Our teaching laboratory shows students and visitors what shape memory alloy wire can do. We need a bench exhibit: an artificial muscle of this wire that works a real DN25 globe valve, with valve and stand included.

1. Quantity: 10 a year.
2. When heated, the muscle shuts the valve through 3 mm of travel with 260 N of closing force, and holds cold water at 6 bar.
3. It shuts in 3 s. With the power off, it opens by itself within 20 s, in room air of up to 30 °C.
4. Our bench supply gives the muscle 3.5 V and 55 W.
5. The valve is rated for 16 bar and tested with water at 24 bar. It joins a level pipe by a female G1 thread (ISO 228-1) at each end.
6. Without power, a person can shut off 16 bar by hand, with no tools and no more than 3.5 N m.
7. Neither a shut valve nor use by hand may overstrain the wire.
8. The force on the valve can be read on our bridge amplifier, which supplies 5 V through an M8 four-pin plug.
9. It stands in a space 220 x 220 mm and 500 mm high, including anything that is swung by hand. Pipes and loose supply leads are excepted. One person carries it, so it weighs 5 kg at most.
10. The audience can see the wires work.
11. Wire wears out. Any one wire can be changed by itself with hand tools.
12. The maker is a small instrument workshop with lathes and mills. It has no moulds or press dies, and one fitter assembles and adjusts each unit.

The designer's answer:

**What the seat and the springs ask of the wire**

The valve seat sets the force. Its sealing lip is 20.4 to 21.4 mm across, so water lifts the disc with 34 N a bar: 206 N at 6 bar and 550 N at 16 bar. The required 260 N covers the first case. The second is left to the hand.

Shape memory wire only pulls when hot, and something must stretch it again when cold. The muscle therefore has to beat its own return springs as well as the water. At the seat these take 345 N and 75 N, and seals about 15 N.

I use nickel-titanium that contracts near 90 °C, well clear of room air. Twenty-four strands of 0.51 mm have 4.9 mm². At 150 MPa, and leaning 17 degrees to the stroke, they pull 4.9 x 150 x 0.96 = about 700 N. Less springs and seals, about 270 N is left on the disc. With half the wire and half the spring force, about 130 N would be left, less than the water needs.

**Wires laid like a feather**

Six V-shaped wires run from pegs at both sides over spools on a central slider. The alternative is straight wires over spools side by side. Three spools of 17.5 mm need a slider at least 52 mm wide, and uneven outer wires tip it sideways. In the feather layout each V pulls on the centre line, and the slider is 31 mm wide.

A steep angle gives more travel but wastes force: at 45 degrees the strands pull 520 N, which leaves only 85 N at the seat with these springs. At 17 degrees each half wire is 79 mm long to the top of its spool. The 3 mm stroke shortens it by 2.9 mm, or 3.6%.

Three wires lie in front of the back plate and three behind. Six on one face would add three rows of 21.5 mm and bring the height from 450 to 514 mm, over the limit. They would also pull 23 mm off the plate's middle, with 16 N m.

Two thin strands serve better than one of 0.72 mm with the same area. On this spool a thin strand bends by 0.255/8 = 3.2%, the thick one by 4.4%, and thin strands cool faster.

**Two springs that open the valve**

The return spring stands in the back plate's slot, inside the slider, and gives 308 to 345 N. A small spring in the bonnet lifts the valve with 59 to 75 N. One large spring in the bonnet could do both jobs, but the hand drive and load cell would then carry its force too: 860 N plus more than 345 N is over the cell's 1 kN.

**A soft seat on a narrow lip**

With 64 N to spare over the water at 6 bar, the lip must be narrow. Its 0.5 mm land has 33 mm², which leaves 1.9 MPa on the EPDM disc. A 2 mm land would have 0.5 MPa at most, less than the water's 0.6 MPa. Two O-rings seal the stem under a gland that is screwed home, so nobody can overtighten it and stall the muscle.

**Overload spring and hand nut**

Eight disc springs are caged at about 300 N in a cup between rod and stem. They stay solid in normal work and yield when seated wires pull more than about 715 N. The seat force then doesn't hang on a tenth of a millimetre.

By hand, a nut on an M22 x 1.5 thread pushes a cross pin in the rod. Its 6 mm are 0.5 free, 3 of stroke and 2.5 into the disc springs, and end on a shoulder of the column. The disc springs then have about 750 N, against 550 N of water at 16 bar. The rod slides out of the slider's socket meanwhile, so the cold wires stay where they are.

The drive is sized for 860 N. With greased faces at a friction of 0.15, thread and pin need about 860 x 3.9 mm = 3.4 N m. Two grips at 85 mm from the axis turn that into some 20 N a hand.

**Frame and processes for ten a year**

The valve body is sand-cast in phosphor bronze with 5 mm walls round its belly, since its divided waterway can't be bored from bar. At 24 bar the round lower belly has 2.4 x 24/5 = 12 MPa. The flat sides above it also bend, which must be worked out before casting. Its shoulders have draft, and the ports, neck and seat are machined.

Bonnet, column, nuts and flanges are free-cutting brass from the lathe, with flats and slots milled. Slider, terminal posts and carriers are milled aluminium, which keeps the high end light. The back plate is laser-cut, then its slideway is milled. The acrylic base is laser-cut too. Two printed PA12 cradles hold the valve's cast hexagon ends, and a jack screw in each takes up 1.6 mm of play.

A clamped yoke ties the column to the bonnet. Its tongue takes the thrust and a key pin the torque, so neither rests on friction. Dowels take the thrust at the yoke legs and the back plate.

**Current through the wires**

Each V has 158 mm of wire at 2.15 ohm/m. All six in series would take 6 W at 3.5 V, and all in parallel 216 W. Three strings of two have 0.23 ohm together and take 54 W. Each front wire is joined to the wire behind it by a loop at the right, and the supply leads leave at the left. They are 1 mm² and carry about 5 A each.

Phenolic spools and insulators keep the live wire off the metal. A bought 1 kN load cell sits between cup and rod, with its M8 connector at the rear. It also reads the valve spring and seals, so the supply should back off at 75 + 15 + 270 = 360 N.

**Clear guards over hot wires**

The wires run at 90 °C, and bare they would burn a visitor's fingers. So a clear guard covers them on each face, cemented from laser-cut acrylic 3 mm thick. It has a face, a slotted floor and roof, and side walls above the terminal posts. Lower down its sides are open for the leads, and there posts, pegs and insulators leave gaps too narrow for a 12 mm test finger. Air comes in at the sides and the floor, and leaves through the roof. Four screws through the back plate hold both guards.

**Assembly, tension and a new wire**

The valve is built and tested first, then set in its cradles. Load cell, yoke and column follow, then the head mount. The head is built apart. A screw cages its return spring for fitting and comes out through the slider's foot. The crimped wires hook into slotted pegs, each held by a set screw.

Each spool runs on an eccentric guide with 1.5 mm of adjustment. The fitter turns it until the cold wire has 27 N a branch, and locks it with the central screw. The load button then sets the shut point by 1 mm either way. The guards go on last. To change a wire, the fitter takes the guards off, slackens the wire's guide, takes it off with its spool, and loosens two set screws.

**Check against the brief**

1. Ten a year: met; the only tooling is the pattern and core boxes for the valve's casting.
2. 3 mm and 260 N, tight at 6 bar: to be tested. On paper about 270 N is left, before friction at slider and rod, and it rests on 150 MPa in the wire. That friction must be worked out; over 10 N, wire or springs must change.
3. Shut in 3 s, open within 20 s: estimated at 3 s and 15 s without the guards; to be tested with them on, at 30 °C. The 3 s have no margin, so the heat needed must be worked out.
4. 3.5 V, 55 W: 54 W before the leads' resistance. Hot wire draws more, so it's met only with the supply limited to 55/3.5 = 15.7 A.
5. G1 ports: met, 33.25 x 2.309 mm. 16 bar, and 24 bar in test: not shown for the flat sides; to be tested on every valve.
6. 16 bar by hand: 735 N on the disc against 550 N. The torque of about 3.4 N m depends on grease; to be tested. Over 3.5 N m, the 2.5 mm into the disc springs must be cut.
7. No overstrain: the disc springs yield and the hand drive leaves the wires alone. On paper seated wires end at 780 N, or 166 MPa, against the usual limit of 172 MPa. The release force is to be tested.
8. Force reading: met, 860 N on a 1 kN cell for 5 V, with four-pin M8.
9. Size: met, 450 mm high and 186 mm over the swung grips. Mass: about 4.6 kg by volume, of which the guards are 0.15 kg; to be weighed with them on.
10. Visible wires: met, through clear guards.
11. Single wire change: met, as above, with hex keys and a spanner.
12. Workshop and one fitter: met; casting, laser cutting, printing, plating and springs are bought in.

These weak spots stay open:

- At the top the springs give 367 N, against an estimated 335 N to stretch cold wires and move the seals, so drag could stop the valve from opening fully. Springs and wire must be matched to the measured cold pull.
- The spools bend the strands tighter than wire makers advise, which will cost life. Larger ones must be laid out, and the buyer asked what life is needed.
- The open valve passes 2.8 x 64 = 180 mm², little more than half of its 314 mm² bore. The buyer has yet to say if that's enough.
- Holding it shut needs current or the hand nut.
- A slim finger, such as a child's, still gets between the pegs at the guards' open sides, so children need watching. A closer screen is needed there and isn't in the model yet.

design.py (build123d, millimetres) builds the pieces and their assembly, and ends with product, the parts list, where each made piece names the folder of its shop programs. Its other words: bodies: what moves as one, the first standing still; joins: how the copies of a body hold; joints: a tree, each at 0 in the pose drawn; flexible: thin and springy; stops: copies that meet at the end of a range; followers: pushed along until they touch; springs: their two ends; cables: drawn only; order: each copy with the way it comes from, and how far; show: about six seconds of the product at work; yearly: how many are made in a year; spec: the ratings, loads, sizes and flows of such a product; drives: what moves each axis; tools: tool points with their payload. Part 1 of 3:

FILE: design.py
"""Bipennate shape memory alloy muscle on a DN25 globe valve, on its display stand."""

import math

from build123d import *


# Shop standards
EDGE = 0.3  # broken edges
LEAD_IN = 0.5  # chamfer of spigots, shaft ends and bores
RUN = 0.04  # off a shaft that slides in a reamed bore
SLIP = 0.1  # off a spigot that locates
PRESS = 0.04  # on a bush or ring that is pressed in
PIN_PRESS = 0.02  # on a pin that is pressed in, or off the reamer for a dowel
SOLDER_PLAY = 0.1  # in a seat that is soldered
TOMMY_D, TOMMY_DEPTH = 2.5, 4  # for a hook spanner, at the rear of round nuts
PITCH = {2.5: 0.45, 3: 0.5, 4: 0.7, 5: 0.8, 6: 1, 10: 1.5}  # ISO coarse threads
TAP_DRILL = {2.5: 2.05, 3: 2.5, 4: 3.3, 6: 5, 10: 8.5}
CLEAR = {3: 3.4, 4: 4.5}
NUT = {3: (5.5, 2.4), 4: (7, 3.2), 6: (10, 5.2)}  # across flats, height
LOCK_NUT_H, LOCK_NUT_CAP = 7, 9.4
THIN_NUT_AF, THIN_NUT_H = 8, 2.5
CAP_HEAD = {3: (5.5, 3, 2.5), 4: (7, 4, 3)}  # diameter, height, key
BUTTON_HEAD = {3: (5.7, 1.65, 2), 4: (7.6, 2.2, 2.5)}
SUNK_HEAD_D, PAN_HEAD_D, PAN_HEAD_H = 6.72, 8, 3.1
WASHER_D, WASHER_BORE, WASHER_T = 9, 4.3, 0.8
WAVE_D, WAVE_BORE, WAVE_T = 7, 3.2, 0.5
INSERT_D, INSERT_L = 5, 6
DOWEL_D, JOINT_DOWEL_L = 3, 8

# Travels
STROKE = 3  # of the muscle
SEAT_SQUEEZE = 0.2  # the last of the stroke presses the seat's lip into the rubber disc
OVERTRAVEL = 2.5  # the hand nut goes on by this much against the overload spring

# Stand
BASE_L, BASE_W, BASE_T, BASE_R = 175, 115, 4, 1
BASE_Z = 23
BASE_TOP = BASE_Z + BASE_T
FOOT_X, FOOT_Y, FOOT_L = 80, 50, 30
CRADLE_X, CRADLE_L, CRADLE_W, CRADLE_H = 46, 46, 70, 33
CRADLE_AF, CRADLE_RING_T = 61, 14
CRADLE_PLAY = 1.6  # across the cast flats of the valve's ends; a jack screw takes it up
CRADLE_SCREW_Y, JACK_L = 25, 25
PIPE_Z = 74

# Valve body, about the crossing of pipe and stem
VALVE_L, PORT_AF = 105, 41
PORT_D, PORT_PITCH = 33.25, 2.309  # G1 to ISO 228-1, female
PORT_DRILL, PORT_CORE = 30.75, 27
BARREL_R, BARREL_END_R, BARREL_ROUND = 29, 26.5, 4
SHOULDER_X, SHOULDER_DRAFT, SHOULDER_ROUND = 38.3, 2, 3
NECK_D, NECK_H = 50, 36
SHOULDER = [(NECK_D / 2, NECK_H - 2), (26.5, 30), (30, 26.5), (36, 23), (42, 17), (46, 8), (48, -2)]  # radius, height
RIM_BREAK = 0.5  # round the faced ends and neck
BOSS_D, BOSS_H, BOSS_Z, BOSS_ROUND = 8, 2.5, 20, 1.5
VALVE_WALL = 5
PORT_DEPTH = VALVE_L / 2 - SHOULDER_X + VALVE_WALL  # tapped right through: takes a stud end to ISO 1179 or an R1 pipe
PORT_THROUGH = PORT_DEPTH + 2
ARROW_L, ARROW_W, ARROW_HEAD, ARROW_H, ARROW_Z, ARROW_DRAFT = 26, 4, 10, 1, 7, 10  # flow arrow to EN 19, on the rear
VAULT = [(21, 23), (30, 20), (37, 13), (42, -2)]  # inside of the shoulder
DECK_TOP, DECK_T, DECK_HALF, DECK_LEAN = 2, 6, 17, 4  # dividing wall
DECK_BEND_R, CAST_ROUND = 3, 2
DECK_STOCK, SEAT_CORE, NECK_CORE = 1.5, 19, 31  # left by the core
BONNET_M, BONNET_PITCH = 36, 1.5
SEAL_BORE, SEAL_CORD, SEAL_RECESS = 37, 2, 1.5  # the bonnet's O-ring, squeezed by a quarter
SEAL_RECESS_D = SEAL_BORE + 2 * SEAL_CORD

# Valve trim
SEAT_BORE, SEAT_FIT, SEAT_D, SEAT_PRESS = 20, 24, 27, 0.06
SEAT_LIP_D, SEAT_LAND, SEAT_LIP_H = 21.4, 0.5, 0.7  # the land is 33 mm2, and water lifts the disc with 34 N a bar
SEAT_H, SEAT_SPOT_D = 3, 29
SEAT_FLANGE = SEAT_H - SEAT_LIP_H  # carries the disc when the hand nut presses the lip right in
SEAT_Z = PIPE_Z + DECK_TOP
DISC_D, DISC_BORE, DISC_T, DISC_PROUD, DISC_CLAMP = 25, 9, 3, 0.5, 0.4  # EPDM, 90 Shore A
DISC_Z = SEAT_Z + SEAT_H + STROKE - SEAT_SQUEEZE
DISC_WASHER_D, DISC_WASHER_T = 15, 1.5
DISC_NUT_Z = DISC_Z + DISC_CLAMP - DISC_WASHER_T
PLUG_D, PLUG_RIM, PLUG_BEVEL, PLUG_HUB_D, PLUG_H = 28, 7.5, 2, 14, 9.5
PLUG_SEAL_BORE, PLUG_SEAL_CORD, PLUG_SEAL_SEAT = 4.5, 1, 6.2  # shuts the way along the stem's thread, squeezed by a fifth
PLUG_Z = DISC_Z + DISC_PROUD
STEM_D, STEM_M, STEM_TAIL, STEM_STUD, STEM_RELIEF = 8, 6, 19.5, 7.5, 2
STEM_Z = PLUG_Z + PLUG_H
BACK_SEAT = 0.5  # the stem can rise this much further when the muscle is off the valve

# Bonnet, from its sealing face
BONNET_Z = PIPE_Z + NECK_H
BONNET_FLANGE_D, BONNET_FLANGE_H = 48, 7
BONNET_AF, BONNET_CORNER_D, BONNET_HEX_H, BONNET_BEVEL = 50, 56, 8, 1.5
BONNET_NECK_D, BONNET_NECK_H = 32, 9.5
RIB_W, RIB_D, RIB_FILLET, RIBS = 5, 40, 2, 4
BONNET_SPIGOT, BONNET_RELIEF, BONNET_NOSE_D = 13, 3, 14
BONNET_NOSE = BONNET_Z - STEM_Z - BACK_SEAT
COLLAR_SEAT = BONNET_FLANGE_H + BONNET_HEX_H + BONNET_NECK_H
COLLAR_M, COLLAR_THREAD, FINE, FINE_RELIEF = 32, 7.5, 1, 2
BONNET_H = COLLAR_SEAT + COLLAR_THREAD
WELL_D, WELL_FLOOR, DRAIN_D, DRAIN_Z = 26, 1, 2.5, 2.5  # room for cup and valve spring; it drains to the rear
# Two O-rings seal the stem by themselves, squeezed by a fifth; the gland is screwed home and never followed up
STEM_SEAL_CORD, STEM_SEAL_ROOM, BACK_UP_T, BOX_D = 1.5, 2.1, 1, 10.4
GLAND_M, GLAND_NOSE, GLAND_THREAD, GLAND_RELIEF = 14, 3.5, 3.5, 1.5
GLAND_FLANGE_D, GLAND_FLANGE_T, GLAND_AF, GLAND_HEAD = 16, 1, 12, 4
GLAND_TAPPED, GLAND_BORED = 5.5, 7  # below the well's floor
GLAND_L = GLAND_NOSE + GLAND_THREAD + GLAND_RELIEF
BOX_FLOOR = WELL_FLOOR - GLAND_L - 2 * STEM_SEAL_ROOM - BACK_UP_T
BACK_UP_Z = BONNET_Z + BOX_FLOOR + STEM_SEAL_ROOM
COLLAR_D, COLLAR_H, COLLAR_RECESS_D = 44, 11.5, 38
COLLAR_GROOVE_D, COLLAR_GROOVE_Z, COLLAR_GROOVE_W = 41, 2.5, 3
COLLAR_Z = BONNET_Z + COLLAR_SEAT
KEY_PIN_D, KEY_PIN_L, KEY_PIN_Y = 4, 10, 13.5  # at the rear: locks bonnet, collar and yoke against the levers' torque
KEY_PIN_Z = COLLAR_GROOVE_Z + COLLAR_GROOVE_W / 2
KEY_NOTCH_R, KEY_NOTCH_H = 1.5, 6.5

# Spring cup and load cell
CELL_D, CELL_H, CELL_Z = 34, 15, 151.5
CELL_TAPPED = 7  # at each end
CUP_D = 25
CUP_ROOF, CUP_BORE, CUP_M, CUP_STUD = 4.5, 20.4, 22, 6
# The overload spring, caged in the cup at 300 N: solid while the muscle works, 750 N at the end of the overtravel
STACK_D, STACK_BORE, STACK_T, STACK_LAND, STACK_DISCS, STACK_L = 20, 10.2, 0.8, 0.2, 8, 9.7  # DIN 2093 B 20 in series, 10.8 long when free
STACK_Z = CELL_Z - CUP_ROOF - STACK_L
SPRING_PLATE_T, SPRING_PLATE_HUB = 2, 5.5
CUP_RING_THREAD, CUP_RING_RELIEF, CUP_RING_T, CUP_RING_AF, CUP_RING_HEX = 5, 1, 1.5, 17, 2.5
CUP_H = CUP_ROOF + STACK_L + SPRING_PLATE_T + CUP_RING_THREAD
CUP_Z = CELL_Z - CUP_H
STEM_L = STACK_Z - SPRING_PLATE_T - STEM_Z
VALVE_SPRING_D, VALVE_SPRING_WIRE, VALVE_SPRING_COILS, VALVE_SPRING_FREE = 24, 2, 2.5, 29  # 59 to 75 N, four times the seals' drag
VALVE_SPRING_L = CUP_Z - CUP_RING_T - BONNET_Z - WELL_FLOOR
CELL_PLUG_D, CELL_PLUG_BORE, CELL_PLUG_L, CELL_PIN_R = 8, 5.7, 9, 1.7  # M8 connector to IEC 61076-2-104, at the rear
BUTTON_D, BUTTON_H, BUTTON_ROUND = 9, 6.5, 1
BUTTON_M, BUTTON_STUD, BUTTON_AF = 5, 8.5, 8
BUTTON_SET = 1  # screwed in or out over its lock nut, the button sets the shut point by this much either way
BUTTON_T = BUTTON_H - THIN_NUT_H - BUTTON_SET

# Yoke
YOKE_RING_D, YOKE_MOUTH = 77, 30
ARM_X, ARM_W, ARM_CHEEK, ARM_H = 30.5, 14, 5.5, 37.5
ARM_BOLT_Z, ARM_SLOT = 30.5, 4.5
TONGUE_D = COLLAR_GROOVE_D + 0.4
HEEL_Y, HEEL_GAP = 35, 1  # the halves touch only behind the clamp screw, so it draws them onto the collar
CLAMP_Y, CLAMP_SEAT, CLAMP_BORE_D, CLAMP_TAPPED, CLAMP_DRILLED = 28.5, 8, 7.5, 10, 13
LEG_W, LEG_T, LEG_H = 17, 6, 26.5
LEG_HEAD_W, LEG_HEAD_T, LEG_EYE = 18, 5, 4
LEG_SCREW_X, LEG_SCREW_Y = 33, 6.3
LEG_DOWEL_X, LEG_DOWEL_Z, LEG_DOWEL_HOLE = 26.5, 8, 3.5  # from the rear into the cheek: carries the thrust
LEG_Z = COLLAR_Z + ARM_BOLT_Z - LEG_EYE
YOKE_PLATE_D, YOKE_PLATE_W, YOKE_PLATE_T = 80, 54, 5
YOKE_PLATE_Z = LEG_Z + LEG_H

# Column, from the underside of its foot
COLUMN_Z = YOKE_PLATE_Z + YOKE_PLATE_T
COLUMN_D, COLUMN_FOOT_D, COLUMN_FOOT_T, COLUMN_BOLT_Y = 25, 53, 4.5, 21
COLUMN_M, COLUMN_SPIGOT = 20, 9
COLUMN_NUT_D, COLUMN_NUT_T = 32, 5
HAND_NUT_D, HAND_NUT_H, HAND_NUT_Z = 53, 15.5, 237
HAND_M, HAND_PITCH, HAND_RELIEF = 22, 1.5, 2.5
HAND_POCKET_D, HAND_POCKET, HAND_FREE = 27, 8.5, 0.5  # covers the cross pin, and stands clear of it when wound up
HAND_TRAVEL = HAND_FREE + STROKE + OVERTRAVEL
COLUMN_SHOULDER = HAND_NUT_Z + HAND_POCKET - HAND_TRAVEL - COLUMN_Z
COLUMN_SEAT = HAND_NUT_Z + HAND_NUT_H - COLUMN_Z
HEAD_M, HEAD_AF, HEAD_SPIGOT = 18, 16, 18
CROSS_PIN_W, CROSS_PIN_L = 5, 26  # square; slides in by hand, and the hand nut's pocket keeps it
CROSS_SLOT_W, CROSS_SLOT_R, CROSS_SLOT_L = 5.2, 1.5, HAND_TRAVEL + CROSS_PIN_W + 3
CROSS_PIN_Z = HAND_NUT_Z + HAND_POCKET - HAND_FREE - CROSS_PIN_W / 2
CROSS_SLOT_Z = CROSS_PIN_Z + HAND_FREE - HAND_TRAVEL / 2
BUSH_D, BUSH_L, BUSH_FLANGE_D, BUSH_FLANGE_T = 13, 12, 15, 1

# Levers of the hand nut
LEVER_D, LEVER_X, LEVER_SEAT = 5.5, 17.5, 10
LEVER_STRAIGHTS, LEVER_BENDS, LEVER_RADII = (10, 15, 44.5), (55, 85), (12, 17)
GRIP_D, GRIP_L = 9.5, 15.5
GRIP_SEAT = 10

# Head mount
KEY_PLATE_D, KEY_PLATE_T = 82, 3.5
KEY_PLATE_Z = HAND_NUT_Z + HAND_NUT_H
FLANGE_D, FLANGE_T, FLANGE_BOLT_Y = 85, 8, 35
FLANGE_Z = KEY_PLATE_Z + KEY_PLATE_T
FLANGE_TOP = FLANGE_Z + FLANGE_T
RING_D, RING_T = 59, 7.5
BRACKET_IN, BRACKET_OUT, BRACKET_T, BRACKET_TOP = 22, 42, 12, 288
BRACKET_HEEL, BRACKET_NOTCH = 30, 8.5
BRACKET_SUNK, BRACKET_SCREW_X, BRACKET_TAPPED, BRACKET_DRILLED = 1, 36, 11, 14
BRACKET_BORE_D, BRACKET_BORE = 8, 4.5  # for the screw's head
BRACKET_Z = FLANGE_TOP - BRACKET_SUNK
PLATE_BOLT_X, PLATE_BOLT_Z = 37, 284
PLATE_DOWEL_X, PLATE_DOWEL_HOLE = 28, 2.5  # from the rear into the cheek: carries the muscle's push
DOWEL_SLOT_W, DOWEL_SLOT = DOWEL_D + 2 * SLIP, 1  # the dowel's seat in the cheek is a level slot, for the bracket's play on its screw

# Back plate; heights from the floor
PLATE_W, PLATE_H, PLATE_T, PLATE_R, PLATE_Z = 100, 170, 5, 3, 280
SLOT_W, SLOT_TOP = 22, 439
STOP_W = 8  # the slider's upper stop, behind the top guide
ARCH_W, ARCH_Z = 43, 322
SPARE_D, SPARE_X, SPARE_Z = 4, 30.5, 293.5

# Terminals. The rear face repeats the front
ROWS, ROW_PITCH = 3, 21.5
CARRIER_W, CARRIER_H, CARRIER_T, CARRIER_X, CARRIER_R = 23, 72, 5, 37, 1
POST_X, POST_TOP_Z, POST_TILT = 36.5, 369, 30
POST_ZS = [POST_TOP_Z - row * ROW_PITCH for row in range(ROWS)]
CARRIER_Z = POST_ZS[1] - 0.5
POST_FOOT_L, POST_FOOT_W, POST_FOOT_T, POST_SCREWS = 24, 8, 3, 16
POST_T, POST_W, POST_H, POST_R = 5.5, 7.5, 20.5, 0.5
POST_Y = PLATE_T / 2 + CARRIER_T
DOWEL_L, DOWEL_HOLE = 20, 3  # through plate and carriers into both posts
WIRE_Y = 23
INSULATOR_AF, INSULATOR_T = 8, 4.5
SLEEVE_D, SLEEVE_L, SLEEVE_BORE = 5, 2.5, 3.1
TAG_BORE, TAG_D, TAG_T, TAG_NECK, TAG_BARREL_D, TAG_BARREL_L = 3.2, 5.7, 0.75, 5, 3.3, 4.8  # crimp ring terminal M3
TAG_SLEEVE_D, TAG_SLEEVE_L = 4.3, 10
PEG_HEAD_D, PEG_HEAD_L, PEG_M, PEG_L, PEG_THREAD = 7, 5.5, 3, 21, 8
PEG_EYE = PEG_HEAD_L / 2
PEG_SLOT_W, PEG_SLOT, PEG_SCREW_M, PEG_SCREW_L = 1.5, 3, 2.5, 3  # the slot lets the wire into the eye; a set screw grips its crimp
PEG_SEAT = POST_T / 2 + INSULATOR_T
TAG_SEAT = PEG_SEAT + WAVE_T + NUT[PEG_M][1] + TAG_T
CRIMP_D, CRIMP_L, CRIMP_NOSE_D, CRIMP_NOSE = 2.8, 3, 2, 5
CRIMP_SEAT_D, CRIMP_SEAT = 3, 3  # its shoulder bears in a drilled seat behind the peg's eye

# Slider; heights from the floor
SLIDER_Z, SLIDER_H = 338, 94
WING_W, WING_T, CORE_W, CORE_T, CORE_R = 31, 11, 21, 19, 4
SPINE_W, SPINE_T = 10, 34
WINDOW_Z, WINDOW_TOP = 359.5, 422
WINDOW_W, WINDOW_R = 22, 2
GROOVE_PLAY, PLATE_PLAY = 0.2, 0.4  # between the milled flanks, and across the rolled plate
MARK_D, MARK_Z, MARK_DEPTH = 2, 360, 2.5
SOCKET_D, SOCKET_L = 15, 31.5
SOCKET_M, SOCKET_STUD, SOCKET_RELIEF, SOCKET_TAPPED = 10, 14, 3, 17
SOCKET_Z = SLIDER_Z - SOCKET_L
ROD_D = 11
ROD_PLAY = 0.08  # the bushes close by 0.03 when they are pressed in
ROD_Z = CELL_Z + CELL_H + BUTTON_H
ROD_L = SOCKET_Z - ROD_Z
ROD_PIN_D, ROD_PIN_L, ROD_HOLE_D, ROD_HOLE = 7.6, 16, 8, 18  # the rod's end floats in the socket, which only pushes it
BAR_L, BAR_H, BAR_T, BAR_Z, BAR_SCREW_X = 40, 9, 8, 372, 15.5
SPRING_D, SPRING_WIRE, SPRING_COILS, SPRING_FREE = 20, 2.8, 10, 67.5  # 308 to 345 N
# For fitting, a screw ISO 7380 M4x40 cages the spring between its guide and its seat; it comes out through the slider's foot
SPRING_FLANGE_T, SPRING_PILOT, SPRING_SPIGOT_D, SPRING_GUIDE_L, SPRING_SEAT_L = 1.5, 1, 14, 31, 5.5
SPRING_PILOT_D, SEAT_PILOT_D = TAP_DRILL[SOCKET_M], 10
CAGE_M, CAGE_TAPPED, CAGE_BORE_D, CAGE_BORE = 4, 10, 8, 6
SPRING_Z = BAR_Z + BAR_H / 2 + SPRING_FLANGE_T
SPRING_L = WINDOW_TOP - SPRING_FLANGE_T - SPRING_Z

# Guides and wires
GUIDE_TOP_Z = 428
GUIDE_ZS = [GUIDE_TOP_Z - row * ROW_PITCH for row in range(ROWS)]
GUIDE_D, GUIDE_T, GUIDE_BEVEL = 16, 3, 1
STAR_D, NOTCHES, NOTCH_W, NOTCH_R = 19, 16, 1.5, 7.5
HUB_D, HUB_PILOT, GUIDE_TAPPED = 7, 1, 8
JOURNAL_D, THROW = 9, 0.75  # the spool's journal is eccentric; drawn with the throw down, as for a new wire
SPOOL_ZS = [z - THROW for z in GUIDE_ZS]
SPOOL_D, SPOOL_L = 17.5, 11
SPOOL_ROOT_D, SPOOL_GROOVE_W, SPOOL_FLOAT = 15.5, 1.2, 0.1
WIRE_D, WIRE_TAIL = 1, 6.5
WIRE_R = (SPOOL_ROOT_D + WIRE_D) / 2
LEAD_D = 3
POLE_D, POLE_L, POLE_PIN_D = 6, 7, 2
POLE_BORE, POLE_DEPTH = 3, 5
PLUS_PIN_L, MINUS_PIN_L = 16, 6

# Guards over the hot wires, one a face; heights from the floor
GUARD_Z, GUARD_STEP, GUARD_TOP = 307.5, 385, 446  # side walls only above the step, clear of posts and leads
GUARD_W, GUARD_NECK_W, GUARD_D, GUARD_T = 96, 76, 35.5, 3
GUARD_NOTCH_D = 19  # round the rod socket
VENT_W, VENT_L, VENT_PITCH, VENTS, VENT_Y = 5, 18, 8, 8, 19.5  # in floor and roof
GUARD_BOLT_X, GUARD_BOLT_ZS = 44.5, (394, 437)

BELOW = (Align.CENTER, Align.CENTER, Align.MAX)
ABOVE = (Align.CENTER, Align.CENTER, Align.MIN)


def sin(angle):
    return math.sin(math.radians(angle))


def cos(angle):
    return math.cos(math.radians(angle))


# A peg's eye, from the middle of its spool. It is drilled in line with the wire, which leaves it without a kink.
EYE_X = POST_X - (PEG_SEAT + PEG_EYE) * cos(POST_TILT)
EYE_DROP = SPOOL_ZS[0] - POST_TOP_Z + (PEG_SEAT + PEG_EYE) * sin(POST_TILT)
WIRE_LEAN = math.degrees(math.atan2(EYE_X, EYE_DROP) - math.asin(WIRE_R / math.hypot(EYE_X, EYE_DROP)))
EYE = Plane((0, 0, PEG_EYE), z_dir=(0, cos(POST_TILT - WIRE_LEAN), sin(POST_TILT - WIRE_LEAN)))


def turned(*corners):
    """The half section of a round piece, through corners (diameter, z) or (diameter, z, chamfer)."""
    spots = [Vector(corner[0] / 2, corner[1]) for corner in corners]
    points = []
    for k, (corner, spot) in enumerate(zip(corners, spots)):
        if len(corner) == 2:
            points.append(spot)
        else:
            points += [spot + (spots[n % len(spots)] - spot).normalized() * corner[2] for n in (k - 1, k + 1)]
    with BuildSketch(Plane.XZ) as half:
        with BuildLine():
            Polyline(*points, close=True)
        make_face()
    return half.sketch


def root(thread, pitch):
    """The diameter of a thread's relief groove."""
    return thread - 1.4 * pitch


def drilled(diameter, depth, top=0, way=-1):
    """The half section of a blind hole that ends in the drill's point."""
    return turned((0, top), (diameter, top), (diameter, top + way * depth), (0, top + way * (depth + 0.3 * diameter)))


def blind_hole(diameter, depth):
    with BuildPart() as hole:
        revolve(drilled(diameter, depth), Axis.Z)
    return hole.part


def hexagon_waste(flats, z):
    """What the mill takes off round a hexagon."""
    with BuildSketch(Plane.XY.offset(z)) as waste:
        Circle(flats)
        RegularPolygon(flats / 2, 6, major_radius=False, mode=Mode.SUBTRACT)
    return waste.sketch


def tommy_hole(diameter, z):
    return Plane((0, diameter / 2, z), z_dir=(0, 1, 0)) * blind_hole(TOMMY_D, TOMMY_DEPTH)


# Stand

def make_base_plate():
    with BuildPart() as base:
        with BuildSketch():
            RectangleRounded(BASE_L, BASE_W, BASE_R)
            with GridLocations(2 * FOOT_X, 2 * FOOT_Y, 2, 2):
                Circle(CLEAR[4] / 2, mode=Mode.SUBTRACT)
            with GridLocations(2 * CRADLE_X, CRADLE_SCREW_Y, 2, 3):
                Circle(CLEAR[4] / 2, mode=Mode.SUBTRACT)
        extrude(amount=BASE_T)
    return base.part


def make_cradle():
    """A block with a six-sided trough, and a six-sided ring; a jack screw presses the valve's end up into the ring's roof."""
    pipe = PIPE_Z - BASE_TOP
    with BuildPart() as cradle:
        Box(CRADLE_L, CRADLE_W, CRADLE_H, align=ABOVE)
        with BuildSketch(Plane.YZ):
            with Locations((0, pipe)):
                RegularPolygon(CRADLE_AF / 2, 6, major_radius=False, rotation=30)
        extrude(amount=CRADLE_L / 2, both=True, mode=Mode.SUBTRACT)
        with BuildSketch(Plane.YZ.offset(VALVE_L / 2 - CRADLE_X - CRADLE_RING_T)):
            with Locations((0, pipe)):
                RegularPolygon(CRADLE_AF / 2, 6, major_radius=False, rotation=30)
            with Locations((0, pipe - CRADLE_PLAY / 2 / cos(30))):
                RegularPolygon((PORT_AF + CRADLE_PLAY) / 2, 6, major_radius=False, rotation=30, mode=Mode.SUBTRACT)
        extrude(amount=CRADLE_RING_T)
        mouth = next(face for face in cradle.faces().filter_by(Axis.X).sort_by(Axis.X) if face.inner_wires())
        chamfer(mouth.inner_wires()[0].edges(), LEAD_IN)
        with GridLocations(0, CRADLE_SCREW_Y, 1, 3):  # for heat-set inserts
            Cylinder(INSERT_D / 2, INSERT_L + 2, align=ABOVE, mode=Mode.SUBTRACT)
        Cylinder(CLEAR[4] / 2, JACK_L, align=ABOVE, mode=Mode.SUBTRACT)
    return cradle.part


# Valve

def barrel_plan(wall):
    """Half the outline of the valve's belly, seen from above."""
    middle, end = BARREL_R - wall, BARREL_END_R - wall
    x = SHOULDER_X - wall
    corner = x - end * sin(SHOULDER_DRAFT)
    with BuildSketch() as plan:
        with BuildLine():
            Polyline((-corner, end), (-x, 0), (x, 0), (corner, end))
            ThreePointArc((corner, end), (0, middle), (-corner, end))
        make_face()
        fillet(plan.vertices().group_by(Axis.Y)[-1], BARREL_ROUND)
    return plan.sketch


def belly(wall, shoulder):
    """Round below the pipe's axis and flat-sided above it, under a shoulder that is round about the stem."""
    with BuildPart() as shape:
        revolve(barrel_plan(wall), Axis.X, revolution_arc=-180)
        extrude(barrel_plan(wall), NECK_H, dir=(0, 0, 1))
        mirror(about=Plane.XZ)
        with BuildSketch(Plane.XZ):
            with BuildLine():
                Spline(*shoulder)
                Polyline(shoulder[-1], (shoulder[-1][0], -NECK_H), (0, -NECK_H), (0, shoulder[0][1]), shoulder[0])
            make_face()
        revolve(axis=Axis.Z, mode=Mode.INTERSECT)
    return shape.part


def valve_outside():
    with BuildPart() as outside:
        add(belly(0, SHOULDER))
        with Locations((0, 0, SHOULDER[0][1])):
            Cylinder(NECK_D / 2, NECK_H - SHOULDER[0][1], align=ABOVE)
        with BuildSketch(Plane.YZ):
            RegularPolygon(PORT_AF / 2, 6, major_radius=False, rotation=30)
        extrude(amount=VALVE_L / 2, both=True)
        fillet([edge for edge in creases(outside.part) if abs(edge.center().Y) > NECK_D / 2 and edge.center().Z > BOSS_Z], SHOULDER_ROUND)
        roots = ShapeList(creases(outside.part)).filter_by(lambda edge: abs(abs(edge.center().X) - SHOULDER_X) < 1)
        fillet(roots.filter_by_position(Axis.Z, -PORT_AF, PORT_AF / 4), CAST_ROUND)
        for side in (-1, 1):  # gauge bosses
            with Locations(Plane((0, side * (BARREL_R - 1), BOSS_Z), z_dir=(0, side, 0))):
                Cone(BOSS_D / 2 + 0.5, BOSS_D / 2 - 1, BOSS_H + 1, align=ABOVE)
        fillet([edge for end in (0, -1) for edge in outside.faces().sort_by(Axis.Y)[end].edges()], BOSS_ROUND)
        tip, neck = ARROW_L / 2, ARROW_L / 2 - ARROW_HEAD
        with BuildSketch(Plane((0, BARREL_R - 1, ARROW_Z), x_dir=(1, 0, 0), z_dir=(0, 1, 0))):
            Polygon((-tip, -ARROW_W / 2), (neck, -ARROW_W / 2), (neck, -ARROW_HEAD / 2), (tip, 0),
                    (neck, ARROW_HEAD / 2), (neck, ARROW_W / 2), (-tip, ARROW_W / 2), align=None)
        extrude(amount=ARROW_H + 1, taper=ARROW_DRAFT)
    return outside.part


def creases(shape):
    """The edges where two faces meet at an angle."""
    def angle(edge):
        normals = [face.normal_at(edge @ 0.5) for face in shape.faces() if edge in face.edges()]
        return normals[0].get_angle(normals[-1])
    return [edge for edge in shape.edges() if angle(edge) > 15]


def valve_room():
    """The waterway as cast: the inlet at -x passes under the dividing wall, the outlet leaves above it."""
    top, under, outer = DECK_TOP + DECK_STOCK, DECK_TOP - DECK_T, DECK_HALF + VALVE_WALL
    with BuildPart() as room:
        add(belly(VALVE_WALL, VAULT))
        with BuildSketch(Plane.XZ) as wall:
            Polygon((-outer - DECK_LEAN, BARREL_R), (-outer, under), (DECK_HALF, under), (DECK_HALF + DECK_LEAN, -BARREL_R),
                    (outer + DECK_LEAN, -BARREL_R), (outer, top), (-DECK_HALF, top), (-DECK_HALF - DECK_LEAN, BARREL_R), align=None)
            fillet(wall.vertices().filter_by_position(Axis.Y, under, top), DECK_BEND_R)
        extrude(amount=BARREL_R, both=True, mode=Mode.SUBTRACT)
        fillet(creases(room.part), CAST_ROUND)
        Cylinder(SEAT_CORE / 2, 2 * DECK_T)
        with Locations((0, 0, VAULT[0][1] - 2)):
            Cylinder(NECK_CORE / 2, NECK_H - VAULT[0][1] + 2, align=ABOVE)
        for side in (-1, 1):
            with Locations(Plane((side * VALVE_L / 2, 0, 0), z_dir=(side, 0, 0))):
                Cylinder(PORT_CORE / 2, PORT_THROUGH, align=BELOW)
    return room.part


def make_valve_body():
    with BuildPart() as body:
        add(valve_outside())
        ends, neck = body.faces().sort_by(Axis.X), body.faces().sort_by(Axis.Z)[-1]
        chamfer([edge for face in (ends[0], ends[-1], neck) for edge in face.edges()], RIM_BREAK)
        add(valve_room(), mode=Mode.SUBTRACT)
        for side in (-1, 1):
            with Locations(Plane((side * VALVE_L / 2, 0, 0), z_dir=(side, 0, 0))):
                Cylinder(PORT_D / 2, PORT_THROUGH, align=BELOW, mode=Mode.SUBTRACT)
                Cone(PORT_D / 2, PORT_D / 2 + LEAD_IN, LEAD_IN, align=BELOW, mode=Mode.SUBTRACT)
        with Locations((0, 0, NECK_H)):
            Cylinder(SEAL_RECESS_D / 2, SEAL_RECESS, align=BELOW, mode=Mode.SUBTRACT)
            Cylinder(BONNET_M / 2, NECK_H - VAULT[0][1] + 2, align=BELOW, mode=Mode.SUBTRACT)
        with Locations((0, 0, DECK_TOP)):
            Cylinder(SEAT_SPOT_D / 2, DECK_STOCK + 1, align=ABOVE, mode=Mode.SUBTRACT)
            Cylinder(SEAT_FIT / 2, DECK_T + 1, align=BELOW, mode=Mode.SUBTRACT)
    return body.part


def make_seat_ring():
    fit, inner = SEAT_FIT + SEAT_PRESS, (SEAT_LIP_D - SEAT_BORE) / 2 - SEAT_LAND
    with BuildPart() as seat:
        revolve(turned((SEAT_BORE, -DECK_T, EDGE), (fit, -DECK_T, LEAD_IN), (fit, 0), (SEAT_D, 0), (SEAT_D, SEAT_FLANGE, EDGE),
                       (SEAT_LIP_D + 2 * SEAT_LIP_H, SEAT_FLANGE), (SEAT_LIP_D, SEAT_H), (SEAT_BORE, SEAT_H, inner)), Axis.Z)
    return seat.part


def make_bonnet():
    hexagon, neck = BONNET_FLANGE_H, BONNET_FLANGE_H + BONNET_HEX_H
    relief, collar_relief = root(BONNET_M, BONNET_PITCH), root(COLLAR_M, FINE)
    with BuildPart() as bonnet:
        revolve(turned(
            (STEM_D, -BONNET_NOSE, EDGE), (BONNET_NOSE_D, -BONNET_NOSE, LEAD_IN), (BONNET_NOSE_D, -BONNET_SPIGOT),
            (BONNET_M, -BONNET_SPIGOT, 1), (BONNET_M, -BONNET_RELIEF), (relief, -BONNET_RELIEF), (relief, 0),
            (BONNET_FLANGE_D, 0, EDGE), (BONNET_FLANGE_D, hexagon), (BONNET_CORNER_D, hexagon, LEAD_IN), (BONNET_CORNER_D, neck, BONNET_BEVEL),
            (RIB_D, neck), (RIB_D, COLLAR_SEAT), (collar_relief, COLLAR_SEAT), (collar_relief, COLLAR_SEAT + FINE_RELIEF),
            (COLLAR_M, COLLAR_SEAT + FINE_RELIEF), (COLLAR_M, BONNET_H, 0.7), (WELL_D, BONNET_H, LEAD_IN), (WELL_D, WELL_FLOOR),
            (GLAND_M, WELL_FLOOR), (GLAND_M, WELL_FLOOR - GLAND_TAPPED), (GLAND_M - FINE, WELL_FLOOR - GLAND_TAPPED),
            (GLAND_M - FINE, WELL_FLOOR - GLAND_BORED), (BOX_D, WELL_FLOOR - GLAND_BORED, LEAD_IN), (BOX_D, BOX_FLOOR),
            (STEM_D, BOX_FLOOR)), Axis.Z)
        with BuildSketch(Plane.XY.offset(hexagon)):
            Circle(BONNET_CORNER_D)
            RegularPolygon(BONNET_AF / 2, 6, major_radius=False, rotation=30, mode=Mode.SUBTRACT)
        extrude(amount=BONNET_HEX_H, mode=Mode.SUBTRACT)
        with BuildSketch(Plane.XY.offset(neck)) as bays:
            Circle(RIB_D)
            Circle(BONNET_NECK_D / 2, mode=Mode.SUBTRACT)
            with PolarLocations(RIB_D / 2, RIBS):
                Rectangle(RIB_D - BONNET_NECK_D + 2, RIB_W, mode=Mode.SUBTRACT)
            fillet([v for v in bays.vertices() if math.hypot(v.X, v.Y) < BONNET_NECK_D / 2 + 0.1], RIB_FILLET)
        extrude(amount=BONNET_NECK_H, mode=Mode.SUBTRACT)
        for diameter, z in ((DRAIN_D, DRAIN_Z), (KEY_PIN_D + SLIP, COLLAR_SEAT + KEY_PIN_Z)):
            with Locations(Plane((0, 0, z), z_dir=(0, 1, 0))):
                Cylinder(diameter / 2, BONNET_AF, align=ABOVE, mode=Mode.SUBTRACT)
    return bonnet.part


def make_collar():
    low, high = COLLAR_GROOVE_Z, COLLAR_GROOVE_Z + COLLAR_GROOVE_W
    with BuildPart() as collar:
        revolve(turned((COLLAR_M, 0), (COLLAR_D, 0, LEAD_IN), (COLLAR_D, low), (COLLAR_GROOVE_D, low), (COLLAR_GROOVE_D, high), (COLLAR_D, high),
                       (COLLAR_D, COLLAR_H, LEAD_IN), (COLLAR_RECESS_D, COLLAR_H, EDGE), (COLLAR_RECESS_D, COLLAR_THREAD), (COLLAR_M, COLLAR_THREAD)), Axis.Z)
        with Locations(Plane((0, 0, KEY_PIN_Z), z_dir=(0, 1, 0))):  # drilled on into the bonnet once both are tight
            Cylinder((KEY_PIN_D - PIN_PRESS) / 2, COLLAR_D, align=ABOVE, mode=Mode.SUBTRACT)
    return collar.part


def make_stem():
    shaft, relief = STEM_D - RUN, root(STEM_M, PITCH[STEM_M])
    with BuildPart() as stem:
        revolve(turned((0, -STEM_TAIL), (STEM_M, -STEM_TAIL, 0.7), (STEM_M, -STEM_RELIEF), (relief, -STEM_RELIEF), (relief, 0),
                       (shaft, 0), (shaft, STEM_L, EDGE), (relief, STEM_L), (relief, STEM_L + STEM_RELIEF),
                       (STEM_M, STEM_L + STEM_RELIEF), (STEM_M, STEM_L + STEM_STUD, 0.7), (0, STEM_L + STEM_STUD)), Axis.Z)
    return stem.part


def make_plug():
    recess = DISC_T - DISC_PROUD
    with BuildPart() as plug:
        revolve(turned((STEM_M, recess), (DISC_D, recess), (DISC_D, 0, EDGE), (PLUG_D, 0, EDGE), (PLUG_D, PLUG_RIM, PLUG_BEVEL),
                       (PLUG_HUB_D, PLUG_RIM), (PLUG_HUB_D, PLUG_H, EDGE), (PLUG_SEAL_SEAT, PLUG_H, EDGE),
                       (PLUG_SEAL_SEAT, PLUG_H - STEM_RELIEF), (STEM_M, PLUG_H - STEM_RELIEF)), Axis.Z)
    return plug.part


def make_disc():
    return coil(DISC_D - 2 * SLIP, (DISC_D - DISC_BORE) / 2 - SLIP, DISC_T)


def make_disc_washer():
    """Its sleeve bottoms on the plug, so that the nut clamps metal and the rubber is squeezed by a set amount."""
    bore, sleeve, top = STEM_M + 2 * SLIP, DISC_BORE - 2 * SLIP, DISC_WASHER_T + DISC_T - DISC_CLAMP
    with BuildPart() as washer:
        revolve(turned((bore, 0), (DISC_WASHER_D, 0, 1), (DISC_WASHER_D, DISC_WASHER_T), (sleeve, DISC_WASHER_T), (sleeve, top, EDGE), (bore, top)), Axis.Z)
    return washer.part


def make_gland():
    """Its flange bears on the well's floor; its nose shuts the O-rings in, and its bore guides the stem."""
    bore, nose, relief, head = STEM_D + SLIP, BOX_D - SLIP, root(GLAND_M, FINE), GLAND_FLANGE_T + GLAND_HEAD
    with BuildPart() as gland:
        revolve(turned((bore, -GLAND_L), (nose, -GLAND_L, 0.2), (nose, GLAND_NOSE - GLAND_L), (GLAND_M, GLAND_NOSE - GLAND_L, 0.7), (GLAND_M, -GLAND_RELIEF),
                       (relief, -GLAND_RELIEF), (relief, 0), (GLAND_FLANGE_D, 0), (GLAND_FLANGE_D, head), (bore, head, EDGE)), Axis.Z)
        extrude(hexagon_waste(GLAND_AF, GLAND_FLANGE_T), GLAND_HEAD, mode=Mode.SUBTRACT)
    return gland.part


def make_spring_cup():
    """Houses the overload spring, and carries the load cell on its stud."""
    tapped, bored, roof = CUP_RING_THREAD + LEAD_IN, CUP_RING_THREAD + SPRING_PLATE_T, CUP_H - CUP_ROOF
    relief, top = root(STEM_M, PITCH[STEM_M]), CUP_H + CUP_STUD
    with BuildPart() as cup:
        revolve(turned((0, roof), (CUP_BORE, roof), (CUP_BORE, bored + EDGE), (CUP_M - FINE, bored), (CUP_M - FINE, tapped), (CUP_M, tapped), (CUP_M, 0),
                       (CUP_D, 0, EDGE), (CUP_D, CUP_H, EDGE), (relief, CUP_H), (relief, CUP_H + FINE_RELIEF), (STEM_M, CUP_H + FINE_RELIEF),
                       (STEM_M, top, 0.7), (0, top)), Axis.Z)
        add(tommy_hole(CUP_D, CUP_H - CUP_ROOF / 2), mode=Mode.SUBTRACT)
    return cup.part


def make_spring_plate():
    """Screwed onto the stem with thread locker; the overload spring presses it against the cup's ring."""
    hub, top = STACK_BORE - 2 * SLIP, SPRING_PLATE_T + SPRING_PLATE_HUB
    with BuildPart() as plate:
        revolve(turned((STEM_M, 0), (STACK_D + 2 * SLIP, 0, EDGE), (STACK_D + 2 * SLIP, SPRING_PLATE_T), (hub, SPRING_PLATE_T), (hub, top, EDGE), (STEM_M, top)), Axis.Z)
    return plate.part


def make_cup_ring():
    """Screwed home, it preloads the overload spring. It slides on the stem, and its hexagon centres the valve spring."""
    relief, low = root(CUP_M, FINE), -CUP_RING_T - CUP_RING_HEX
    with BuildPart() as ring:
        revolve(turned((STEM_D, low, EDGE), (CUP_D, low), (CUP_D, 0), (relief, 0), (relief, CUP_RING_RELIEF), (CUP_M, CUP_RING_RELIEF),
                       (CUP_M, CUP_RING_THREAD, 0.7), (STEM_D, CUP_RING_THREAD, EDGE)), Axis.Z)
        extrude(hexagon_waste(CUP_RING_AF, low), CUP_RING_HEX, mode=Mode.SUBTRACT)
    return ring.part


def coil(outside, wire, length):
    with BuildPart() as spring:
        with BuildSketch():
            Circle(outside / 2)
            Circle(outside / 2 - wire, mode=Mode.SUBTRACT)
        extrude(amount=length)
    return spring.part


def make_valve_spring():
    return coil(VALVE_SPRING_D, VALVE_SPRING_WIRE, VALVE_SPRING_L)


def make_load_button():
    relief = root(BUTTON_M, PITCH[BUTTON_M])
    with BuildPart() as button:
        revolve(turned((0, -BUTTON_STUD), (BUTTON_M, -BUTTON_STUD, LEAD_IN), (BUTTON_M, -BUTTON_SET), (relief, -BUTTON_SET), (relief, 0),
                       (BUTTON_D, 0), (BUTTON_D, BUTTON_T), (0, BUTTON_T)), Axis.Z)
        fillet(button.edges().sort_by(Axis.Z)[-1], BUTTON_ROUND)
        Box(BUTTON_AF, 2 * BUTTON_D, 4 * BUTTON_STUD, mode=Mode.INTERSECT)  # spanner flats
    return button.part


# Yoke

def yoke_half():
    """The right half ring, with the tongue that lies in the collar's groove and the arm that a leg stands on and is bolted to."""
    with BuildPart() as half:
        with BuildSketch():
            Circle(YOKE_RING_D / 2)
            Polygon((0, YOKE_RING_D), (0, HEEL_Y), (HEEL_GAP, COLLAR_D / 4), (YOKE_MOUTH / 2, 0), (YOKE_MOUTH / 2, -YOKE_RING_D),
                    (YOKE_RING_D, -YOKE_RING_D), (YOKE_RING_D, YOKE_RING_D), align=None, mode=Mode.INTERSECT)
        extrude(amount=COLLAR_H)
        low, high = COLLAR_GROOVE_Z + SLIP / 2, COLLAR_GROOVE_Z + COLLAR_GROOVE_W - SLIP / 2
        revolve(turned((0, 0), (COLLAR_D, 0), (COLLAR_D, low), (TONGUE_D, low), (TONGUE_D, high), (COLLAR_D, high),
                       (COLLAR_D, COLLAR_H), (0, COLLAR_H)), Axis.Z, mode=Mode.SUBTRACT)
        front, step = -LEG_T / 2 - ARM_CHEEK, LEG_Z - COLLAR_Z
        with BuildSketch(Plane.YZ.offset(ARM_X)):
            Polygon((front, COLLAR_H), (LEG_T / 2, COLLAR_H), (LEG_T / 2, step), (-LEG_T / 2, step), (-LEG_T / 2, ARM_H), (front, ARM_H), align=None)
        extrude(amount=ARM_W / 2, both=True)
        with BuildSketch(Plane.XZ.offset(-front)):
            with Locations((ARM_X, ARM_BOLT_Z - ARM_SLOT / 2)):
                SlotCenterToCenter(ARM_SLOT, CLEAR[3], rotation=90)
        extrude(amount=-ARM_CHEEK - LEAD_IN, mode=Mode.SUBTRACT)
        with Locations(Plane((LEG_DOWEL_X, -LEG_T / 2, step + LEG_DOWEL_Z), z_dir=(0, 1, 0))):
            add(blind_hole(DOWEL_D + SLIP, LEG_DOWEL_HOLE), mode=Mode.SUBTRACT)
        with BuildSketch():  # half of the key pin's notch
            with Locations((0, KEY_PIN_Y + KEY_PIN_L + KEY_NOTCH_R)):
                RectangleRounded(KEY_PIN_D + 2 * SLIP, KEY_PIN_L, KEY_NOTCH_R, align=(Align.CENTER, Align.MAX))
        extrude(amount=KEY_NOTCH_H, mode=Mode.SUBTRACT)
    return half.part


def make_right_yoke_bracket():
    with BuildPart() as bracket:
        add(yoke_half())
        with Locations(Plane((CLAMP_SEAT, CLAMP_Y, COLLAR_H / 2), z_dir=(1, 0, 0))):
            Cylinder(CLAMP_BORE_D / 2, YOKE_RING_D, align=ABOVE, mode=Mode.SUBTRACT)
            Cylinder(CLEAR[4] / 2, CLAMP_SEAT, align=BELOW, mode=Mode.SUBTRACT)
    return bracket.part


def make_left_yoke_bracket():
    with BuildPart() as hole:
        revolve(drilled(TAP_DRILL[4], CLAMP_DRILLED), Axis.Z)
        Cylinder(4 / 2, CLAMP_TAPPED, align=BELOW)
    with BuildPart() as bracket:
        add(yoke_half())
        mirror(about=Plane.YZ, mode=Mode.REPLACE)
        with Locations(Plane((0, CLAMP_Y, COLLAR_H / 2), z_dir=(1, 0, 0))):
            add(hole.part, mode=Mode.SUBTRACT)
    return bracket.part


def make_yoke_leg():
    neck = LEG_H - LEG_HEAD_T
    with BuildPart() as leg:
        with BuildSketch(Plane.YZ) as tee:
            Rectangle(LEG_T, neck, align=(Align.CENTER, Align.MIN))
            with Locations((0, neck)):
                Rectangle(LEG_HEAD_W, LEG_HEAD_T, align=(Align.CENTER, Align.MIN))
            chamfer(tee.vertices().group_by(Axis.Y)[0], LEAD_IN)
        extrude(amount=LEG_W / 2, both=True)
        with Locations((0, 0, LEG_EYE)):
            Cylinder(CLEAR[3] / 2, LEG_T, rotation=(90, 0, 0), mode=Mode.SUBTRACT)
        with Locations((LEG_DOWEL_X - ARM_X, 0, LEG_DOWEL_Z)):
            Cylinder((DOWEL_D - PIN_PRESS) / 2, LEG_T, rotation=(90, 0, 0), mode=Mode.SUBTRACT)
        with Locations(*[(LEG_SCREW_X - ARM_X, y, LEG_H) for y in (-LEG_SCREW_Y, LEG_SCREW_Y)]):
            Hole(3 / 2)
    return leg.part


def make_yoke_plate():
    with BuildPart() as plate:
        with BuildSketch():
            Circle(YOKE_PLATE_D / 2)
            Rectangle(YOKE_PLATE_D + 2, YOKE_PLATE_W, mode=Mode.INTERSECT)
            Circle((COLUMN_M + SLIP) / 2, mode=Mode.SUBTRACT)
        extrude(amount=YOKE_PLATE_T)
        chamfer([edge for face in plate.faces().filter_by(Axis.Z) for edge in face.edges()], EDGE)
        with Locations((0, COLUMN_BOLT_Y, YOKE_PLATE_T), (0, -COLUMN_BOLT_Y, YOKE_PLATE_T)):
            Hole(CLEAR[3] / 2)
        with Locations((0, 0, YOKE_PLATE_T)):
            with GridLocations(2 * LEG_SCREW_X, 2 * LEG_SCREW_Y, 2, 2):
                CounterSinkHole(CLEAR[3] / 2, SUNK_HEAD_D / 2, counter_sink_angle=90)
    return plate.part


# Column and hand override

def make_column():
    top, low_relief, hand_relief = COLUMN_SEAT + HEAD_SPIGOT, root(COLUMN_M, FINE), root(HAND_M, HAND_PITCH)
    with BuildPart() as column:
        revolve(turned(
            (BUSH_D, -COLUMN_SPIGOT, EDGE), (COLUMN_M, -COLUMN_SPIGOT, 0.7), (COLUMN_M, -FINE_RELIEF), (low_relief, -FINE_RELIEF), (low_relief, 0),
            (COLUMN_FOOT_D, 0, EDGE), (COLUMN_FOOT_D, COLUMN_FOOT_T, LEAD_IN), (COLUMN_D, COLUMN_FOOT_T), (COLUMN_D, COLUMN_SHOULDER, EDGE),
            (hand_relief, COLUMN_SHOULDER), (hand_relief, COLUMN_SHOULDER + HAND_RELIEF), (HAND_M, COLUMN_SHOULDER + HAND_RELIEF),
            (HAND_M, COLUMN_SEAT, LEAD_IN), (HEAD_M, COLUMN_SEAT), (HEAD_M, top, 0.7), (BUSH_D, top, EDGE)), Axis.Z)
        with BuildSketch(Plane.XY.offset(COLUMN_SEAT)):  # flats for the key plate
            Circle(HEAD_M)
            Rectangle(2 * HEAD_M, HEAD_AF - SLIP, mode=Mode.SUBTRACT)
        extrude(amount=HEAD_SPIGOT, mode=Mode.SUBTRACT)
        with BuildSketch(Plane.YZ):  # way of the cross pin
            with Locations((0, CROSS_SLOT_Z - COLUMN_Z)):
                RectangleRounded(CROSS_SLOT_W, CROSS_SLOT_L, CROSS_SLOT_R)
        extrude(amount=COLUMN_D, both=True, mode=Mode.SUBTRACT)
        with Locations((0, COLUMN_BOLT_Y, COLUMN_FOOT_T), (0, -COLUMN_BOLT_Y, COLUMN_FOOT_T)):
            Hole(CLEAR[3] / 2)
    return column.part


def make_column_nut():
    with BuildPart() as nut:
        revolve(turned((COLUMN_M, 0), (COLUMN_NUT_D, 0, LEAD_IN), (COLUMN_NUT_D, COLUMN_NUT_T, EDGE), (COLUMN_M, COLUMN_NUT_T)), Axis.Z)
        add(tommy_hole(COLUMN_NUT_D, COLUMN_NUT_T / 2), mode=Mode.SUBTRACT)
    return nut.part


def make_rod_bush():
    fit = BUSH_D + PRESS
    with BuildPart() as bush:
        revolve(turned((ROD_D, -BUSH_L), (fit, -BUSH_L, EDGE), (fit, 0), (BUSH_FLANGE_D, 0), (BUSH_FLANGE_D, BUSH_FLANGE_T), (ROD_D, BUSH_FLANGE_T, EDGE)), Axis.Z)
    return bush.part


def make_cross_pin():
    """The hand nut bears on its ends."""
    with BuildPart() as pin:
        Box(CROSS_PIN_L, CROSS_PIN_W - SLIP, CROSS_PIN_W - SLIP)
        chamfer([edge for face in pin.faces().filter_by(Axis.Z) for edge in face.edges()], EDGE)
    return pin.part


def make_hand_nut():
    with BuildPart() as nut:
        revolve(turned((HAND_POCKET_D, 0, LEAD_IN), (HAND_NUT_D, 0, LEAD_IN), (HAND_NUT_D, HAND_NUT_H, LEAD_IN), (HAND_M, HAND_NUT_H),
                       (HAND_M, HAND_POCKET), (HAND_POCKET_D, HAND_POCKET)), Axis.Z)
        with PolarLocations(LEVER_X, 2):
            Cylinder((LEVER_D + SOLDER_PLAY) / 2, LEVER_SEAT, align=ABOVE, mode=Mode.SUBTRACT)
    return nut.part


def lever_path():
    """From the lever's root: down, out and down, then out and up."""
    with BuildLine() as path:
        Line((0, 0), (0, -LEVER_STRAIGHTS[0]))
        start, heading = Vector(0, -LEVER_STRAIGHTS[0]), -90
        for angle, radius, length in zip(LEVER_BENDS, LEVER_RADII, LEVER_STRAIGHTS[1:]):
            centre = start + Vector(-sin(heading), cos(heading)) * radius
            CenterArc(centre, radius, heading - 90, angle)
            heading += angle
            bent = centre + Vector(sin(heading), -cos(heading)) * radius
            start = bent + Vector(cos(heading), sin(heading)) * length
            Line(bent, start)
    return Plane.XZ * path.wire()


def make_lever():
    with BuildPart() as lever:
        with BuildSketch():
            Circle(LEVER_D / 2)
        sweep(path=lever_path())
    return lever.part

def make_grip():
    bore = LEVER_D + SOLDER_PLAY
    with BuildPart() as grip:
        revolve(turned((0, 0), (bore, 0), (bore, -GRIP_SEAT), (GRIP_D, -GRIP_SEAT, EDGE), (GRIP_D, GRIP_L - GRIP_SEAT, LEAD_IN), (0, GRIP_L - GRIP_SEAT)), Axis.Z)
    return grip.part


# Head mount

def keyhole():
    with BuildSketch() as hole:  # fits the column's flats
        Circle(HEAD_M / 2 + SLIP)
        Rectangle(2 * HEAD_M, HEAD_AF, mode=Mode.INTERSECT)
    return hole.sketch


def make_key_plate():
    with BuildPart() as plate:
        revolve(turned((0, 0), (KEY_PLATE_D, 0, LEAD_IN), (KEY_PLATE_D, KEY_PLATE_T, EDGE), (0, KEY_PLATE_T)), Axis.Z)
        extrude(keyhole(), KEY_PLATE_T, mode=Mode.SUBTRACT)
        with Locations((0, FLANGE_BOLT_Y, KEY_PLATE_T), (0, -FLANGE_BOLT_Y, KEY_PLATE_T)):
            Hole(CLEAR[3] / 2)
    return plate.part


def make_head_flange():
    with BuildPart() as flange:
        revolve(turned((0, 0), (FLANGE_D, 0, LEAD_IN), (FLANGE_D, FLANGE_T, LEAD_IN), (0, FLANGE_T)), Axis.Z)
        extrude(keyhole(), FLANGE_T, mode=Mode.SUBTRACT)
        with Locations((0, 0, FLANGE_T)):  # locates both brackets
            Box(FLANGE_D + 2, BRACKET_T + SLIP, BRACKET_SUNK, align=BELOW, mode=Mode.SUBTRACT)
        with Locations((0, FLANGE_BOLT_Y, FLANGE_T), (0, -FLANGE_BOLT_Y, FLANGE_T)):
            Hole(CLEAR[3] / 2)
        with Locations(Plane.XY.rotated((180, 0, 0))):
            with PolarLocations(BRACKET_SCREW_X, 2):
                CounterBoreHole(CLEAR[4] / 2, BRACKET_BORE_D / 2, BRACKET_BORE)
    return flange.part


def make_knurled_ring():
    with BuildPart() as nut:
        revolve(turned((HEAD_M, 0), (RING_D, 0, LEAD_IN), (RING_D, RING_T, LEAD_IN), (HEAD_M, RING_T)), Axis.Z)
    return nut.part


def make_right_plate_bracket():
    """About the foot of its screw; it reaches in over the knurled ring. The back plate stands on its step and is bolted to its cheek."""
    inner, heel, outer = (x - BRACKET_SCREW_X for x in (BRACKET_IN, BRACKET_HEEL, BRACKET_OUT))
    notch, top = BRACKET_SUNK + BRACKET_NOTCH, BRACKET_TOP - BRACKET_Z
    with BuildPart() as bracket:
        with BuildSketch(Plane.XZ):
            Polygon((heel, 0), (outer, 0), (outer, top), (inner, top), (inner, notch), (heel, notch), align=None)
        extrude(amount=BRACKET_T / 2, both=True)
        with Locations((0, -PLATE_T / 2, PLATE_Z - BRACKET_Z)):
            Box(4 * BRACKET_T, BRACKET_T, top, align=(Align.CENTER, Align.MIN, Align.MIN), mode=Mode.SUBTRACT)
        with Locations((PLATE_BOLT_X - BRACKET_SCREW_X, 0, PLATE_BOLT_Z - BRACKET_Z)):
            Cylinder(CLEAR[3] / 2, BRACKET_T, rotation=(90, 0, 0), mode=Mode.SUBTRACT)
        with BuildSketch(Plane.XZ.offset(PLATE_T / 2)):
            with Locations((PLATE_DOWEL_X - BRACKET_SCREW_X, PLATE_BOLT_Z - BRACKET_Z)):
                SlotCenterToCenter(DOWEL_SLOT, DOWEL_SLOT_W)
        extrude(amount=PLATE_DOWEL_HOLE, mode=Mode.SUBTRACT)
        revolve(drilled(TAP_DRILL[4], BRACKET_DRILLED, way=1), Axis.Z, mode=Mode.SUBTRACT)
        Cylinder(4 / 2, BRACKET_TAPPED, align=ABOVE, mode=Mode.SUBTRACT)
    return bracket.part


def make_left_plate_bracket():
    with BuildPart() as bracket:
        add(make_right_plate_bracket())
        mirror(about=Plane.YZ, mode=Mode.REPLACE)
    return bracket.part


# Wire head

def post_dowels():
    """x and height of the right-hand posts' middles."""
    return [(POST_X, z) for z in POST_ZS]


def post_bolts():
    """x and height of the right-hand posts' bolts."""
    return [(x - end * sin(POST_TILT) * POST_SCREWS / 2, z + end * cos(POST_TILT) * POST_SCREWS / 2) for x, z in post_dowels() for end in (1, -1)]


def plate_holes():
    """Diameter, and the places from the middle of the plate's lower edge."""
    right = {CLEAR[3]: [*post_bolts(), (BAR_SCREW_X, BAR_Z), (PLATE_BOLT_X, PLATE_BOLT_Z), *[(GUARD_BOLT_X, z) for z in GUARD_BOLT_ZS]],
             DOWEL_D - PIN_PRESS: [*post_dowels(), (PLATE_DOWEL_X, PLATE_BOLT_Z)], SPARE_D: [(SPARE_X, SPARE_Z)]}
    return {d: [(side * x, z - PLATE_Z) for side in (-1, 1) for x, z in spots] for d, spots in right.items()}


def plate_outline(stock=0):
    """With stock, the slideway is left that much a side for the mill."""
    with BuildSketch() as outline:
        RectangleRounded(PLATE_W, PLATE_H, PLATE_R, align=(Align.CENTER, Align.MIN))
        Rectangle(SLOT_W - 2 * stock, 2 * (SLIDER_Z + SLIDER_H - PLATE_Z - stock), mode=Mode.SUBTRACT)
        with GridLocations((SLOT_W + STOP_W) / 2, 0, 2, 1):
            SlotOverall(2 * (SLOT_TOP - PLATE_Z - stock), (SLOT_W - STOP_W) / 2 - 2 * stock, rotation=90, mode=Mode.SUBTRACT)
        SlotCenterToCenter(2 * (ARCH_Z - PLATE_Z), ARCH_W, rotation=90, mode=Mode.SUBTRACT)
        fillet([v for v in outline.vertices() if abs(abs(v.X) - ARCH_W / 2) < 0.01 and v.Y < 1], PLATE_R)
    return outline.sketch


def make_back_plate():
    with BuildPart() as plate:
        extrude(plate_outline(), PLATE_T)
        for diameter, spots in plate_holes().items():
            with Locations(*spots):
                Cylinder(diameter / 2, PLATE_T, align=ABOVE, mode=Mode.SUBTRACT)
    return plate.part


def carrier_holes():
    return {d: [(x - CARRIER_X, z - CARRIER_Z) for x, z in spots] for d, spots in ((CLEAR[3], post_bolts()), (DOWEL_D + SLIP, post_dowels()))}


def make_carrier():
    with BuildPart() as carrier:
        with BuildSketch():
            RectangleRounded(CARRIER_W, CARRIER_H, CARRIER_R)
            for diameter, spots in carrier_holes().items():
                with Locations(*spots):
                    Circle(diameter / 2, mode=Mode.SUBTRACT)
        extrude(amount=CARRIER_T / 2, both=True)
    return carrier.part


def make_terminal_post():
    with BuildPart() as post:
        with BuildSketch():
            RectangleRounded(POST_FOOT_W, POST_FOOT_L, CARRIER_R)
            with GridLocations(0, POST_SCREWS, 1, 2):
                Circle(CLEAR[3] / 2, mode=Mode.SUBTRACT)
        extrude(amount=POST_FOOT_T)
        with BuildSketch():
            RectangleRounded(POST_T, POST_W, POST_R)
        extrude(amount=POST_H)
        with Locations((0, 0, WIRE_Y - POST_Y)):
            Cylinder(SLEEVE_D / 2, POST_T, rotation=(0, 90, 0), mode=Mode.SUBTRACT)
        revolve(drilled(DOWEL_D + SLIP, DOWEL_HOLE, way=1), Axis.Z, mode=Mode.SUBTRACT)
    return post.part


def make_insulator():
    with BuildPart() as insulator:
        with BuildSketch():
            RegularPolygon(INSULATOR_AF / 2, 6, major_radius=False)
        extrude(amount=INSULATOR_T)
        revolve(turned((0, 0), (0, -SLEEVE_L), (SLEEVE_D - SLIP, -SLEEVE_L, 0.2), (SLEEVE_D - SLIP, 0)), Axis.Z)
        Hole(SLEEVE_BORE / 2)
    return insulator.part
